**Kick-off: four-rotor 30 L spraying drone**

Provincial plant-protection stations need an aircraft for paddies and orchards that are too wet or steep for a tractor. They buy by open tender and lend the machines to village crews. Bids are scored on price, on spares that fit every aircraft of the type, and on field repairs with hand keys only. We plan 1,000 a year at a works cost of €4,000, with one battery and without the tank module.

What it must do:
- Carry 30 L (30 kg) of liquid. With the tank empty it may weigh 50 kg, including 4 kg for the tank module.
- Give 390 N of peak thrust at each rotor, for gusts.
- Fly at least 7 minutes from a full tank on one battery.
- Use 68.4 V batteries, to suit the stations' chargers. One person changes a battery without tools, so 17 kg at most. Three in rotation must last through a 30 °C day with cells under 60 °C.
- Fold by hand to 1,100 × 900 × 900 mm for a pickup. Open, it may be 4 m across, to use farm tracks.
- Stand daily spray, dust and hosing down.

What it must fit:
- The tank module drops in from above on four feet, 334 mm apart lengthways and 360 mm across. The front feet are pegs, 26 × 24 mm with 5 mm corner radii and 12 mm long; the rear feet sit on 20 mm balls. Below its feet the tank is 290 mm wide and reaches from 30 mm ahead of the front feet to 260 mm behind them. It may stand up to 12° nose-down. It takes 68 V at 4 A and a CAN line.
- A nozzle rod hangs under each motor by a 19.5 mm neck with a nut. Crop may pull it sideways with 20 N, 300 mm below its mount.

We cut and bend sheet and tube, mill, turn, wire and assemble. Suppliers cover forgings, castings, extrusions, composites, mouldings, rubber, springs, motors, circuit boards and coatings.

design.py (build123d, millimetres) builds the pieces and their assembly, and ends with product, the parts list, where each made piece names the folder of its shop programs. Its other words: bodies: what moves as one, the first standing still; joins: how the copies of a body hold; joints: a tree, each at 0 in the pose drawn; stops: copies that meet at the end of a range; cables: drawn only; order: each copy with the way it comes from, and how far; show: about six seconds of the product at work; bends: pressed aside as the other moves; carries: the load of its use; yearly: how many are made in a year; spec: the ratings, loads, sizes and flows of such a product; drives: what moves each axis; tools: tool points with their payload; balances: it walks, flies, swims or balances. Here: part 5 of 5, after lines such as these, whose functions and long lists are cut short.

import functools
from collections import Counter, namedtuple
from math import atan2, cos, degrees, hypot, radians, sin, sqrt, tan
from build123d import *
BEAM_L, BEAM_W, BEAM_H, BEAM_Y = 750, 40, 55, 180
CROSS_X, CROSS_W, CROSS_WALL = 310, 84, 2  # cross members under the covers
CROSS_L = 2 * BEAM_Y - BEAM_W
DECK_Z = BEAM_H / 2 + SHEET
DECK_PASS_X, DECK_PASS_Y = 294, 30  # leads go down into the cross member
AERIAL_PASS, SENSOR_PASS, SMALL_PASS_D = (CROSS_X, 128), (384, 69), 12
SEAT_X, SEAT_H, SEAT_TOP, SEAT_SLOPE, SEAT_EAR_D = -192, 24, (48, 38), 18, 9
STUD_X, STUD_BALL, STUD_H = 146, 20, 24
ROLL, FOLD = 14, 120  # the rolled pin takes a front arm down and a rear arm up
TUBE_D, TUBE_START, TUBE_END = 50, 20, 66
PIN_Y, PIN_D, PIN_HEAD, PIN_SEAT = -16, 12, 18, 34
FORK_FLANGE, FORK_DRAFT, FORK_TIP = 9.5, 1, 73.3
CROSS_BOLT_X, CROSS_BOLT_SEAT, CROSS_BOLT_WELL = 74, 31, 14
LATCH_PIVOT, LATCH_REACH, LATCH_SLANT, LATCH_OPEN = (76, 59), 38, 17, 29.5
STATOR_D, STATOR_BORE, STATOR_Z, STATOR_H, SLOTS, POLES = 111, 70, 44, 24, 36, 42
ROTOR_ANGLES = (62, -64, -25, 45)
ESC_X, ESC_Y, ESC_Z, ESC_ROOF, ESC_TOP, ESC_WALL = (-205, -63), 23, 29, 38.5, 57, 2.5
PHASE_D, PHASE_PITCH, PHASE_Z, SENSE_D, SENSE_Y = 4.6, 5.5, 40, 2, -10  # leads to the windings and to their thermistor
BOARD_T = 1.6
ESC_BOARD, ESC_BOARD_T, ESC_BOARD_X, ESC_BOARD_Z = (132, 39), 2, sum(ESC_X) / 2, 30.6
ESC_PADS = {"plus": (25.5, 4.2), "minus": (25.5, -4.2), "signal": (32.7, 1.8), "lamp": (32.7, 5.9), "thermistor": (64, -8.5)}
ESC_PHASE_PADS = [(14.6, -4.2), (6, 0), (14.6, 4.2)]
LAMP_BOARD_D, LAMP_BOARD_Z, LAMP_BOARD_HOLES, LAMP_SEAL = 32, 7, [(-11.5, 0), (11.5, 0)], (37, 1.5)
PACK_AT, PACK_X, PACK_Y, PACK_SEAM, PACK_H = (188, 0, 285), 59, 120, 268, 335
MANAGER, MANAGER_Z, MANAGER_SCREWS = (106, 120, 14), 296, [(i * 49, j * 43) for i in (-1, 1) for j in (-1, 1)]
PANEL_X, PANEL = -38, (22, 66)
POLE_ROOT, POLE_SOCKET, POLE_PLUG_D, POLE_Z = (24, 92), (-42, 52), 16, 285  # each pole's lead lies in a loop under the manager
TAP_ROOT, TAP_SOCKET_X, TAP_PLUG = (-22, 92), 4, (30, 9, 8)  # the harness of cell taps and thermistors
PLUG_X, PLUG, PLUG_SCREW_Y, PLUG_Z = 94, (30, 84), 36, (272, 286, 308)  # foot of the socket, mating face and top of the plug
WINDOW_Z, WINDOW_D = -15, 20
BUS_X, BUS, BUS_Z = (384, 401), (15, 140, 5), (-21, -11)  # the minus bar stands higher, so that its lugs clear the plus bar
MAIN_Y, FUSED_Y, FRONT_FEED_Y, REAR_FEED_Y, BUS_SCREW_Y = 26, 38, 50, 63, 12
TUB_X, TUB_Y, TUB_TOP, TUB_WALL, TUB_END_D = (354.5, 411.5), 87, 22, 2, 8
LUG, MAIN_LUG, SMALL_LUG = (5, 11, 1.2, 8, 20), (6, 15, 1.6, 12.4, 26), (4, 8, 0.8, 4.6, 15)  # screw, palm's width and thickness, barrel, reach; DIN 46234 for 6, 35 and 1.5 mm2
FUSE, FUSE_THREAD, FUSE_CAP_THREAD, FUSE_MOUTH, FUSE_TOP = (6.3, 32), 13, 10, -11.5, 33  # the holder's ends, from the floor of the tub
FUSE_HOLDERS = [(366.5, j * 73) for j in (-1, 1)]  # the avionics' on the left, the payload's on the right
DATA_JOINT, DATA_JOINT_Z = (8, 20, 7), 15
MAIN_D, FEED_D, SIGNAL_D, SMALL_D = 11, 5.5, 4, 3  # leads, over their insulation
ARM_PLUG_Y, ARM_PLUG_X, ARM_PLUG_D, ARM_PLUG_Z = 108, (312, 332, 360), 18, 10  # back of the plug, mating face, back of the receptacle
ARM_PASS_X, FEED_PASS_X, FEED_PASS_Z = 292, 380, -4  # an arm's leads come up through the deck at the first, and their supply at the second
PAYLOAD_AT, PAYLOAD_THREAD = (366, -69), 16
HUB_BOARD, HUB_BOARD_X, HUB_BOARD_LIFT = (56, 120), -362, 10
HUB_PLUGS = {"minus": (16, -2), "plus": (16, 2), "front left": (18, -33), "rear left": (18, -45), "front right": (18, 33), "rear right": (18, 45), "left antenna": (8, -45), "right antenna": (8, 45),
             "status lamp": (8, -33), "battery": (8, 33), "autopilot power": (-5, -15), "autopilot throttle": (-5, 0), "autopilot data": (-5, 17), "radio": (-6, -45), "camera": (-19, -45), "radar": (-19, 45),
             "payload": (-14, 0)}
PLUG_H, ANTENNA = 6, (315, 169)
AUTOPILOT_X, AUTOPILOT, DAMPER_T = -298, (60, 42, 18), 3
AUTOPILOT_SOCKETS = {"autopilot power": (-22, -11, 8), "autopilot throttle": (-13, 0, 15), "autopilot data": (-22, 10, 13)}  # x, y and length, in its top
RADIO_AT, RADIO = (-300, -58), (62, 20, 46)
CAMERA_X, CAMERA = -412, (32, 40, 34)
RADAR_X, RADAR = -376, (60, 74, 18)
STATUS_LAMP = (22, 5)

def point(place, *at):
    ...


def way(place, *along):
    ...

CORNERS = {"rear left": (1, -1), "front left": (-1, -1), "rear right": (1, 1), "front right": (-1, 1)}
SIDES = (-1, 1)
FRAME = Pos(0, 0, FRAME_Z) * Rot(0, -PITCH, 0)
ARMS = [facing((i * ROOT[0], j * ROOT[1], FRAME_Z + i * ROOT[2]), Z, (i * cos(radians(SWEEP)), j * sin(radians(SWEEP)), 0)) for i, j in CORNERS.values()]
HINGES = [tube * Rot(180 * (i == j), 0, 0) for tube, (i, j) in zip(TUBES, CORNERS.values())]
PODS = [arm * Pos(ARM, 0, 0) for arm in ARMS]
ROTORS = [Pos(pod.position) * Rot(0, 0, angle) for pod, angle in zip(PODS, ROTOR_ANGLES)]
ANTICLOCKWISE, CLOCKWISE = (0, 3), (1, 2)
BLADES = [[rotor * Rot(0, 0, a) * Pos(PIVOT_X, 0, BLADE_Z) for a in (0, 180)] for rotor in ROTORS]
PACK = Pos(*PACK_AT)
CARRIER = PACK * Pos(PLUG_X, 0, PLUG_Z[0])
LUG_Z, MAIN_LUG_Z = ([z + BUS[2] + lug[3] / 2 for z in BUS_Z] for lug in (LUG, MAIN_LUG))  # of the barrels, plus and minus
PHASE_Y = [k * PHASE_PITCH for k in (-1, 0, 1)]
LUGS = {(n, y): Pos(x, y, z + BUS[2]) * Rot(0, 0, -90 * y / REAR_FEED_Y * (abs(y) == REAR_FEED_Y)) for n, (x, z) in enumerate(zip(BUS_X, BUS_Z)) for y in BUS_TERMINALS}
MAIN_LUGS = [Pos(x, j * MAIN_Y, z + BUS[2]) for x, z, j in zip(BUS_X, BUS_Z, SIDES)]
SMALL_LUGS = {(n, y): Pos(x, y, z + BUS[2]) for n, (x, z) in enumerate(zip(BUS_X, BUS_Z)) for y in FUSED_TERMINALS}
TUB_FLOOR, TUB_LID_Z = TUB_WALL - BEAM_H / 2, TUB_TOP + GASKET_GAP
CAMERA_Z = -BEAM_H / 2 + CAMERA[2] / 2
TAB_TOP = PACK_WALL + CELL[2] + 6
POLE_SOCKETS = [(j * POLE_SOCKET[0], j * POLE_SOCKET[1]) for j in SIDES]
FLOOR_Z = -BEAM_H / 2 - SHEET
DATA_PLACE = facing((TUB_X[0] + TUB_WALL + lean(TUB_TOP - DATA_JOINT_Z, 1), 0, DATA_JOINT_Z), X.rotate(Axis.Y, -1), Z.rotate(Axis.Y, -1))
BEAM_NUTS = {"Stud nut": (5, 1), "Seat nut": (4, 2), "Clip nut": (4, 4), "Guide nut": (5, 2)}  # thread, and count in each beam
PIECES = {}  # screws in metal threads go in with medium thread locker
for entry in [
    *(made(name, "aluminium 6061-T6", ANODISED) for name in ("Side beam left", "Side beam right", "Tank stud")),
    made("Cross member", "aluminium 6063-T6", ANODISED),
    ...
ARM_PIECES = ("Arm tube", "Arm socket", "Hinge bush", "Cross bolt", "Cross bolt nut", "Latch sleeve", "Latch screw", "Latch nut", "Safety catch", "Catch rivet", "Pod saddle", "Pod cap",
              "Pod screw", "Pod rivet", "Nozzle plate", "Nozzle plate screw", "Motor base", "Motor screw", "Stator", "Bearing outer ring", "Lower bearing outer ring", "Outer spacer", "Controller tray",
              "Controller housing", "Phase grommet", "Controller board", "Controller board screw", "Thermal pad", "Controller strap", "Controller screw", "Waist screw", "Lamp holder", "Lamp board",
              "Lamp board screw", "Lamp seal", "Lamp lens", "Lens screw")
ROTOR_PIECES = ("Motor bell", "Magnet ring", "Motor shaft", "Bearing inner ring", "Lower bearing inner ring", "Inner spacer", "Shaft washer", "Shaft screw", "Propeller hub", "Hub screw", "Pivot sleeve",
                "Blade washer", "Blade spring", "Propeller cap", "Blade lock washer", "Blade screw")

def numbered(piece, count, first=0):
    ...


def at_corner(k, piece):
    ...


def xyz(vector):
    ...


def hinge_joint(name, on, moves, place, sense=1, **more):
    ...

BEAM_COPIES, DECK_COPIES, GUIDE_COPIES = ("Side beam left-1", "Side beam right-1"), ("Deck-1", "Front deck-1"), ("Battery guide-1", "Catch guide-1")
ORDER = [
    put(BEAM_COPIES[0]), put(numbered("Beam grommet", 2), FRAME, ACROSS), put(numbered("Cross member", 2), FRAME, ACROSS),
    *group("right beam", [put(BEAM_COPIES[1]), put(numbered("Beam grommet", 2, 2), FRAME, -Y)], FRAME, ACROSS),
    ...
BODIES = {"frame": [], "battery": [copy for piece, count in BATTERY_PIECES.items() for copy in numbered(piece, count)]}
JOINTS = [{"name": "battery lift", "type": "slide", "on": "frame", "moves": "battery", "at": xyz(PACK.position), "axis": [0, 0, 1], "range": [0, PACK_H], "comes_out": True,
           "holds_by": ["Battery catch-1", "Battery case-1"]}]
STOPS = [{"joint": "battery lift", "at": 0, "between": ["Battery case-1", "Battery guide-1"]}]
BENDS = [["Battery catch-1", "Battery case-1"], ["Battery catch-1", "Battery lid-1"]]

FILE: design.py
JOINS = [
    *([f"Foot-{k + 1}", f"Skid-{k // 2 + 1}", "press"] for k in range(4)), *([f"{piece}-{k + 1}", BEAM_COPIES[k // 2], "press"] for piece in ("Beam plug", "Beam grommet") for k in range(4)),
    *([copy, "Front deck-1", "glue"] for copy in ("Damping pad-1", "Radio-1", "Canopy gasket-1")), ["Flight controller-1", "Damping pad-1", "glue"],
    *([copy, "Deck-1", "glue"] for copy in numbered("Satellite antenna", 2)), *([f"Arm receptacle-{k + 1}", DECK_COPIES[k % 2], "glue"] for k in range(4)),
    *([f"Cover insert-{n + 1}", ("Rear cover-1", "Front cover-1")[n // 4], "press"] for n in range(8)),  # melted in
    *([f"Plug grommet-{n + 1}", DECK_COPIES[n // 4], "press"] for n in range(8)), *([f"Deck grommet-{n + 1}", DECK_COPIES[n // 2], "press"] for n in range(4)),
    *([f"Small grommet-{n + 1}", DECK_COPIES[n > 1], "press"] for n in range(5)),
    *([copy, "Bus carrier-1", "press"] for copy in numbered("Main grommet", 2) + numbered("Feed grommet", 2) + numbered("End grommet", 4)),
    *([f"Wall grommet-{n + 1}", f"Cross member-{n // 2 + 1}", "press"] for n in range(4)), *([nut, "Front deck-1", "press"] for nut in numbered("Canopy nut", 4)),
    *([nut, beam, "crimp"] for n, beam in enumerate(BEAM_COPIES) for name, (d, count) in BEAM_NUTS.items() for nut in numbered(name, count, count * n)),
    ["Lamp window-1", "Rear cover-1", "glue"], ["Bus gasket-1", "Bus lid-1", "glue"], *([copy, "Bus carrier-1", "glue"] for copy in ("Status lamp-1", "Data connector-1")),
    *([copy, "Battery case-1", "glue"] for copy in ("Cell block-1", "Cell potting-1", "Cell seal-1", *numbered("Heat plate", 2))),  # the plates with an elastic polyurethane, which seals their windows
    *([f"Plate liner-{n}", f"{piece}-{n}", "glue"] for n in (1, 2) for piece in ("Heat plate", "Cell filler")), *([copy, "Battery manager-1", "press"] for copy in (*numbered("Pole plug", 2), "Tap plug-1")),
    *([copy, "Battery lid-1", "glue"] for copy in ("Battery panel-1", *numbered("Vent screen", 2)))]
DRIVES, FOLDED = [], {}
for k, corner in enumerate(CORNERS):
    c, hinge = functools.partial(at_corner, k), HINGES[k]
    arm, rotor, latch, fold = (f"{corner} {word}" for word in ("arm", "rotor", "latch", "fold"))
    blades = [f"{corner} blade {n}" for n in (1, 2)]
    (tube,), (fork,), (socket,), (lever,), (pin,), (catch,), (bell,), (base,) = map(c, ("Arm tube", "Hinge fork", "Arm socket", "Latch lever", "Catch pin", "Safety catch", "Motor bell", "Motor base"))
    BODIES.update({arm: [copy for piece in ARM_PIECES for copy in c(piece)], rotor: [copy for piece in ROTOR_PIECES for copy in c(piece)], latch: [lever], **{b: list(copies) for b, *copies in zip(blades, c("Blade"), c("Eye bush"))}})
    # To fold, the hub is set across the arm and both blades are laid back along it.
    across = (degrees(atan2(*tuple(way(ARMS[k], 1, 0, 0))[1::-1])) + 90 - ROTOR_ANGLES[k] + 180) % 360 - 180
    FOLDED[fold] = {latch: LATCH_OPEN, rotor: round(across, 2), blades[0]: 90, blades[1]: -90}
    JOINTS += [
        hinge_joint(fold, "frame", arm, hinge * Pos(0, PIN_Y), -1, range=[0, FOLD], after=FOLDED[fold], holds_by=[lever, pin]),
        hinge_joint(latch, arm, latch, hinge * Pos(*LATCH_PIVOT), range=[0, LATCH_OPEN], holds_by=[catch, lever]),
        hinge_joint(rotor, arm, rotor, ROTORS[k] * Pos(0, 0, STATOR_Z)),
        *(hinge_joint(blade, rotor, blade, place, range=[-90, 90], holds_by=[washer, copy]) for blade, place, washer, copy in zip(blades, BLADES[k], c("Blade washer")[1::2], c("Blade")))]
    BENDS += [[catch, lever]]  # in the last 8 degrees of a fold the tube also spreads the lips of its clip, by 3 a side
    STOPS += [*({"joint": fold, "at": at, "between": [socket, fork]} for at in (0, FOLD)), {"joint": latch, "at": 0, "between": [lever, pin]}, {"joint": latch, "at": LATCH_OPEN, "between": [lever, socket]},
              *({"joint": blade, "at": at, "between": [copy, *c("Propeller hub")]} for blade, copy in zip(blades, c("Blade")) for at in (-90, 90))]
    DRIVES += [{"joint": rotor, "by": c("Stator") + c("Magnet ring"), "rated": 10.5, "peak": 22, "speed": 3400 * 6}]  # a loaded hover takes about 9 N m at 2300 rpm; full speed takes about 20 and lifts 390 N
    JOINS += [
        [pin, fork, "press"], [*c("Leg pin"), *c("Leg socket"), "press"], [*c("Pod saddle"), tube, "clamp"], [*c("Pod cap"), tube, "clamp"],
        *([bush, socket, "press"] for bush in c("Hinge bush")), *([copy, fork, "press"] for copy in c("Fork dowel") + c("Diamond pin")), [socket, tube, "glue"],  # epoxy
        *([ring, base, "press"] for ring in c("Bearing outer ring") + c("Lower bearing outer ring")), [*c("Motor shaft"), bell, "press"], [*c("Stator"), base, "glue"], [*c("Magnet ring"), bell, "glue"],
        [*c("Lamp holder"), tube, "glue"], [*c("Leg socket"), f"Skid-{k // 2 + 1}", "glue"],
        [*c("Controller housing"), *c("Controller tray"), "glue"],  # a silicone seal; it also fills the tray's collar and the lamp holder's hole and grips the leads there, not drawn
        *([*c(piece), *c("Controller housing"), "glue"] for piece in ("Thermal pad", "Phase grommet")), [*c("Fork grommet"), fork, "press"],
        *([copy, bush, "overmould"] for copy, bush in zip(c("Blade"), c("Eye bush")))]


def cable(d, colour, *runs):
    """Each run is a body, a place and corners in its axes. The cable goes straight from corner to corner, and round them in bends."""
    bodies, points = zip(*((body, point(place, *at)) for body, place, *corners in runs for at in corners))
    legs = [b - a for a, b in zip(points, points[1:])]
    ways = [leg.normalized() for leg in legs]
    wanted = [0, *(d * max(0.5, 3.4 * tan(radians(before.get_angle(after) / 2))) for before, after in zip(ways, ways[1:])), 0]
    share = [min(1, 0.98 * leg.length / (a + b)) if a + b else 1 for leg, a, b in zip(legs, wanted, wanted[1:])]
    stations = [(bodies[0], points[0], ways[0])]
    for n in range(1, len(legs)):
        reach = wanted[n] * min(share[n - 1], share[n])
        stations += [(bodies[n], points[n] - ways[n - 1] * reach, ways[n - 1]), (bodies[n], points[n] + ways[n] * reach, ways[n])]
    stations.append((bodies[-1], points[-1], ways[-1]))
    return {"d": d, "finish": colour + " rubber", "through": [[body, xyz(at), xyz(along)] for body, at, along in stations]}


def lug_end(place, lug=LUG):
    return tuple(point(place, -lug[4], 0, lug[3] / 2))


def along_beam(j, lane, z):
    """From the rear hole to the front one, in a lane so far from the beam's inner face: between the crush sleeves, past the leg bolts and clear of the rivet nuts."""
    y = CROSS_L / 2 + lane
    half = [(CROSS_X - 3, j * y, z), (250, j * y, z), (215, j * (y + 11), z - 14)]
    return [*half, *((-x, y, z) for x, y, z in reversed(half))]


# The leads of an arm: size, colour, pad on the controller's board, height in the fork, and place in the plug (outward and up).
ARM_LEADS = [(FEED_D, "red", "plus", 6, (-1.5, -3)), (FEED_D, "black", "minus", -6, (-1.5, 3)), (SIGNAL_D, "grey", "signal", 0, (3.5, 0))]


def up_to_receptacle(i, j, out, up, start_x=None, start_z=None):
    """From the cross member's wall, or from the end of the bus carrier, through the deck."""
    x, y, z = FEED_PASS_X + 3.5 + 0.85 * up, j * (ARM_PLUG_Y + out), DECK_Z + ARM_PLUG_Z + up
    start = [(i * (CROSS_X + 10), y, FEED_PASS_Z - up), (i * x, y, FEED_PASS_Z - up)] if start_x is None else [(start_x, y, start_z), (x, y, 14)]
    return [*start, (i * x, y, z), (i * ARM_PLUG_X[2], y, z)]


def up_the_arm(k, level, out, up, pad):
    """From the plug down through the deck, out through the fork, round the knuckle, along the tube and up to a pad of the speed controller."""
    (i, j), arm, hinge = list(CORNERS.values())[k], f"{list(CORNERS)[k]} arm", HINGES[k]
    z, (x, y), side, top = level * (-1 if i == j else 1), pad, j * (ARM_PLUG_Y + out), DECK_Z + ARM_PLUG_Z + up
    down = [(i * ARM_PLUG_X[0], side, top), (i * (ARM_PASS_X - up), side, top), (i * (ARM_PASS_X - up), side, level), (i * (CROSS_X + 1), j * (CROSS_L / 2 - 4), level)]
    low = -12 if level else -17  # under the speed controller the signal lead lies lowest
    slack = [(116 + 47 * n, 18 * (-1) ** n, z) for n in range(8)]  # a fold draws these waves out, and the sleeved bundle springs back into them
    return [("frame", FRAME, *down, (i * (CROSS_X + 1), j * (BEAM_Y + BEAM_W / 2 + FORK_FLANGE + 6), level)), (arm, hinge, (TUBE_START - 2, 10, z), (CROSS_BOLT_X + 14, 10, z), *slack),
            (arm, PODS[k], (ESC_X[0], y, low), (ESC_BOARD_X + x, y, low), (ESC_BOARD_X + x, y, ESC_BOARD_Z))]


def from_hub(plug, j, lane, z=0):
    """From a plug of the hub board down through the deck, into the front cross member."""
    top, (dx, dy) = DECK_Z + HUB_BOARD_LIFT + BOARD_T, lane
    x, y = HUB_BOARD_X + HUB_PLUGS[plug][0], HUB_PLUGS[plug][1]
    return [(x, y, top + PLUG_H), (x, y, top + 36), (dx - DECK_PASS_X, j * (DECK_PASS_Y + dy), top + 36), (dx - DECK_PASS_X, j * (DECK_PASS_Y + dy), z)]


def to_hub(plug, *corners):
    top, (x, y) = DECK_Z + HUB_BOARD_LIFT + BOARD_T, HUB_PLUGS[plug]
    return cable(SMALL_D, "black", ("frame", FRAME, *corners, (HUB_BOARD_X + x, y, corners[-1][2]), (HUB_BOARD_X + x, y, top + PLUG_H)))


# Rails. 68.4 V, 160 A in a loaded hover and 540 A for seconds from a pack that has sagged to 63 V: cell block, battery manager (the button on the panel switches it, and so cuts the drives),
# plug, socket, its two 35 mm2 tails, bus bars in a sealed tub. The manager reads every cell through the tap harness, and reports over the plug's data pins.
# From the bars a pair of 6 mm2 leads and a keyed plug feed each controller board (40 A in a loaded hover, 135 A for seconds). From the plug on, an arm's leads share a braided sleeve, not drawn
# Each controller board drives its stator through three 6 mm2 phase leads (60 A in a loaded hover). It measures each phase on a shunt and limits it to 138 A, which is 22 N m; it derates by
# the thermistors on its transistors and in the winding, senses the rotor from the windings, and gives its lamp board 12 V, 0.1 A. There is no brake or encoder.
# It stops braking at 84 V, and its clamp holds the bus under 129 V; its transistors bear 150 V and their drivers 600 V.
# Each arm has a throttle pair and a telemetry pair of its own: 3 mA loops that end in 5 Mbit/s optocouplers, so no motor current can take the signal leads.
# A pair of 1.5 mm2 in the left beam (3 A cartridge at the bar) feeds the hub board, whose diode and capacitor bridge 10 ms. It makes 12 V, 0.9 A for radio, camera and radar,
# 5 V, 0.8 A for flight controller, antennas and status lamp, and 3.3 V for the optocouplers.
# A pair of 1.5 mm2 in the right beam (8 A cartridge at the bar) gives the payload socket 68.4 V, 4 A for the tank module's pumps, flow meter and level sensor. The socket has a CAN bus of its own.
# The hub board passes the flight controller's throttle and data lines on to the four controller boards, the sensors and the battery manager. The radio's disarm switch stops the motors.
CABLES = []
for k, (corner, (i, j)) in enumerate(CORNERS.items()):
    arm, pod = f"{corner} arm", PODS[k]
    for n, (d, colour, pad_name, level, (out, up)) in enumerate(ARM_LEADS):
        CABLES.append(cable(d, colour, *up_the_arm(k, level, out, up, ESC_PADS[pad_name])))
        if pad_name == "signal":
            run = from_hub(corner, j, (-3, 3.5 * i), FEED_PASS_Z) + ([(5 - CROSS_X, j * 130, 0), *along_beam(j, 8, 0)[::-1]] if i > 0 else []) + up_to_receptacle(i, j, out, up)
        elif i > 0:
            run = [lug_end(LUGS[n, j * REAR_FEED_Y]), *up_to_receptacle(i, j, out, up, BUS_X[n], LUG_Z[n])]
        else:
            run = [lug_end(LUGS[n, j * FRONT_FEED_Y]), (CROSS_X + 10, j * FRONT_FEED_Y, LUG_Z[n]), *along_beam(j, 13, up * 1.1), *up_to_receptacle(i, j, out, up)]
        CABLES.append(cable(d, colour, ("frame", FRAME, *run)))
    top = ESC_BOARD_Z + ESC_BOARD_T
    for (x, y), out, colour in zip(ESC_PHASE_PADS, PHASE_Y, ("blue", "yellow", "orange")):
        CABLES.append(cable(PHASE_D, colour, (arm, pod, (ESC_BOARD_X + x, y, top), (ESC_BOARD_X + x + 6, out, PHASE_Z), (3.5 - STATOR_D / 2, out, PHASE_Z))))
    x, y = ESC_PADS["thermistor"]
    CABLES.append(cable(SENSE_D, "white", (arm, pod, (ESC_BOARD_X + x, y, top), (ESC_BOARD_X + x - 1, SENSE_Y, PHASE_Z), (4.5 - STATOR_D / 2, SENSE_Y, PHASE_Z))))
    x, y = ESC_PADS["lamp"]
    CABLES.append(cable(SMALL_D, "black", (arm, pod, (ESC_BOARD_X + x, y, ESC_BOARD_Z), (ESC_BOARD_X + x, y, 0), (0, 0, 0), (TUBE_END + LAMP_BOARD_Z, 0, 0))))
SOCKET_Z, DATA_X = point(FRAME.inverse() * CARRIER, 0, 0, 0).Z, point(DATA_PLACE, 0, 0, DATA_JOINT[2] / 2).X
for n, (j, colour) in enumerate(zip(SIDES, ("red", "black"))):
    down = (DECK_PASS_X - 2.3, j * (DECK_PASS_Y - 1))
    CABLES.append(cable(MAIN_D, colour, ("frame", FRAME, (*down, SOCKET_Z), (down[0], j * MAIN_Y, MAIN_LUG_Z[n]), lug_end(MAIN_LUGS[n], MAIN_LUG))))
    CABLES.append(cable(MAIN_D, colour, ("battery", PACK, (MANAGER[0] / 2, j * 20, 302), (PLUG_X - PLUG[0] / 2, j * 20, 302))))
    (x, y), (x1, y1), turn = (j * c for c in POLE_ROOT), POLE_SOCKETS[n], j * (MAIN_D / 2 + 0.5)
    CABLES.append(cable(MAIN_D, colour, ("battery", PACK, (x, y, TAB_TOP), (x, y, POLE_Z), (x, turn, POLE_Z), (x1, turn, POLE_Z), (x1, y1 - j * (POLE_PLUG_D / 2 + 6), POLE_Z))))
    # From the plus bar over the top of a fuse holder; then from the holder's side, and from the minus bar, out beside the front arm's leads.
    (x, y), start, wall_z = FUSE_HOLDERS[n], lug_end(SMALL_LUGS[0, j * FUSED_Y], SMALL_LUG), sum(LUG_Z) / 2
    CABLES.append(cable(SMALL_D, "red", ("frame", FRAME, start, (start[0] - 9, *start[1:]), (start[0] - 9, start[1], TUB_TOP - 4), (x, y, TUB_TOP - 4), (x, y, TUB_FLOOR + FUSE_TOP))))
    pair = [("red", "plus", [(x, y - j * FUSE_THREAD / 2, wall_z), (x, j * (FRONT_FEED_Y + 5.5), wall_z), (CROSS_X + 4, j * (FRONT_FEED_Y + 5.5), wall_z)], -4.8, (4, -3)),
            ("black", "minus", [lug_end(SMALL_LUGS[1, j * FUSED_Y], SMALL_LUG), (BUS_X[0] - 4, j * FUSED_Y, wall_z + 3), (x, j * (FRONT_FEED_Y - 5.5), wall_z), (CROSS_X, j * (FRONT_FEED_Y - 5.5), wall_z)], -1.6, (0, -7))]
    for sheath, pole, run, level, lane in pair:
        x, y, z = -PAYLOAD_AT[0], -PAYLOAD_AT[1], FEED_PASS_Z + level + 3.2
        payload = [(-CROSS_X, ARM_PLUG_Y - 6, z), (x, ARM_PLUG_Y - 6, z), (x + level + 3.2, y + 4, z), (x + level + 3.2, y + 4, FLOOR_Z + 10)]
        end = [(3 - CROSS_X, j * 120, 0), *from_hub(pole, j, lane)[::-1]] if j < 0 else payload
        CABLES.append(cable(SMALL_D, sheath, ("frame", FRAME, *run, *along_beam(j, 4.5, level), *end)))
    lamp = [(TUB_X[1] + 2, 0, WINDOW_Z + STATUS_LAMP[0] / 2), (TUB_X[1] + 2, 0, 7), (TUB_X[1] + 2, -TUB_Y - 6, 7), (372, -TUB_Y - 10, 7), (368, -ARM_PLUG_Y + 4, FEED_PASS_Z), (CROSS_X + 14, -ARM_PLUG_Y + 4, FEED_PASS_Z)]
    data = [(DATA_X, -DATA_JOINT[1] / 2, DATA_JOINT_Z), (DATA_X + 8, -18.5, DATA_JOINT_Z), (DATA_X + 8, -18.5, MAIN_LUG_Z[0] + 3), (CROSS_X + 20, -18.5, MAIN_LUG_Z[0] + 3), (CROSS_X + 20, 60, -12), (CROSS_X - 3, 120, 0)]
    ends = [(("left antenna", "right antenna")[n], (4, 3), 4.8, [(ANTENNA[0], j * (ANTENNA[1] - 3), DECK_Z + 12), (CROSS_X - 3, j * AERIAL_PASS[1], DECK_Z + 12), (CROSS_X - 3, j * AERIAL_PASS[1], 4)]),
            (("status lamp", "battery")[n], (1, 0), 1.6, lamp if j < 0 else data)]
    for name, lane, level, run in ends:
        CABLES.append(cable(SMALL_D, "black", ("frame", FRAME, *run, *along_beam(j, 4.5, level), (3 - CROSS_X, j * 120, 0), *from_hub(name, j, lane)[::-1])))
RADIO_FACE, TAP_Z = RADIO_AT[0] - RADIO[0] / 2, MANAGER_Z + MANAGER[2] / 2
CABLES += [
    cable(SMALL_D, "black", ("frame", FRAME, (DECK_PASS_X + 3, DECK_PASS_Y - 8, SOCKET_Z), (DECK_PASS_X + 3, DECK_PASS_Y - 8, 17), (DECK_PASS_X + 3, 17, MAIN_LUG_Z[1]), (DATA_X + 8, 18, MAIN_LUG_Z[1]), (DATA_X + 8, 18, DATA_JOINT_Z), (DATA_X, DATA_JOINT[1] / 2, DATA_JOINT_Z))),
    *(to_hub(plug, (AUTOPILOT_X + x, y, DECK_Z + DAMPER_T + AUTOPILOT[2] - 5), (AUTOPILOT_X + x, y, DECK_Z + 42)) for plug, (x, y, length) in AUTOPILOT_SOCKETS.items()),
    to_hub("radio", *((x, RADIO_AT[1], DECK_Z + z) for x, z in ((RADIO_FACE + 5, RADIO[2] / 2), (RADIO_FACE - 11, RADIO[2] / 2), (RADIO_FACE - 11, 44)))),
    to_hub("camera", (CAMERA_X + CAMERA[0] / 2, 0, CAMERA_Z), (-SENSOR_PASS[0], 0, CAMERA_Z), (-SENSOR_PASS[0], -SENSOR_PASS[1], CAMERA_Z), (-SENSOR_PASS[0], -SENSOR_PASS[1], DECK_Z + 30)),
    to_hub("radar", (RADAR_X, 0, FLOOR_Z), (RADAR_X, 0, CAMERA_Z), (-SENSOR_PASS[0], SENSOR_PASS[1], CAMERA_Z), (-SENSOR_PASS[0], SENSOR_PASS[1], DECK_Z + 30)),
    to_hub("payload", (-PAYLOAD_AT[0], -PAYLOAD_AT[1] - 2, FLOOR_Z + 10), (-PAYLOAD_AT[0], -PAYLOAD_AT[1] - 2, DECK_Z + 44)),
    cable(SMALL_D, "black", ("battery", PACK, (PANEL_X, 0, MANAGER_Z + MANAGER[2]), (PANEL_X, 0, PACK_H))),
    cable(SMALL_D, "grey", ("battery", PACK, (MANAGER[0] / 2, 0, 302), (PLUG_X - PLUG[0] / 2, 0, 302))),
    cable(SIGNAL_D, "grey", ("battery", PACK, (*TAP_ROOT, TAB_TOP), (*TAP_ROOT, 279), (TAP_ROOT[0], 20, 279), (TAP_SOCKET_X, 20, 279), (TAP_SOCKET_X, 100, 277), (TAP_SOCKET_X, 100, TAP_Z),
                             (TAP_SOCKET_X, MANAGER[1] / 2 + TAP_PLUG[2], TAP_Z)))]

STOWED = {joint: at for first in FOLDED.values() for joint, at in first.items()}
SPIN = {f"{corner} rotor": 1440 * (1 if k in ANTICLOCKWISE else -1) for k, corner in enumerate(CORNERS)}
TANK_AT = xyz(point(FRAME, (SEAT_X + STUD_X) / 2, 0, BEAM_H / 2))
product = {
    "name": "Four-rotor 30 L spraying drone", "yearly": 1000, "pieces": PIECES, "bodies": BODIES, "joins": JOINS, "joints": JOINTS, "stops": STOPS, "bends": BENDS,
    "drives": DRIVES, "cables": CABLES, "order": ORDER, "balances": True,
    "tools": [{"on": "Tank seat-1", "at": TANK_AT, "payload_kg": 30}],  # both seats and both studs share the tank
    "carries": [{"on": numbered("Tank seat", 2) + numbered("Tank stud", 2), "newtons": 340}],
    "spec": {"grams": 41000, "volts": 68.4, "loads": [{"on": "Propeller hub-1", "newtons": 390, "way": [0, 0, 1]}]},
    "show": [{"move": STOWED, "seconds": 0.8}, {"move": dict.fromkeys(FOLDED, FOLD), "seconds": 1}, {"move": dict.fromkeys(FOLDED, 0), "seconds": 1},
             {"move": dict.fromkeys(STOWED, 0), "seconds": 0.8}, {"light": True, "seconds": 0.2}, {"move": SPIN, "seconds": 3, "steady": True}]}
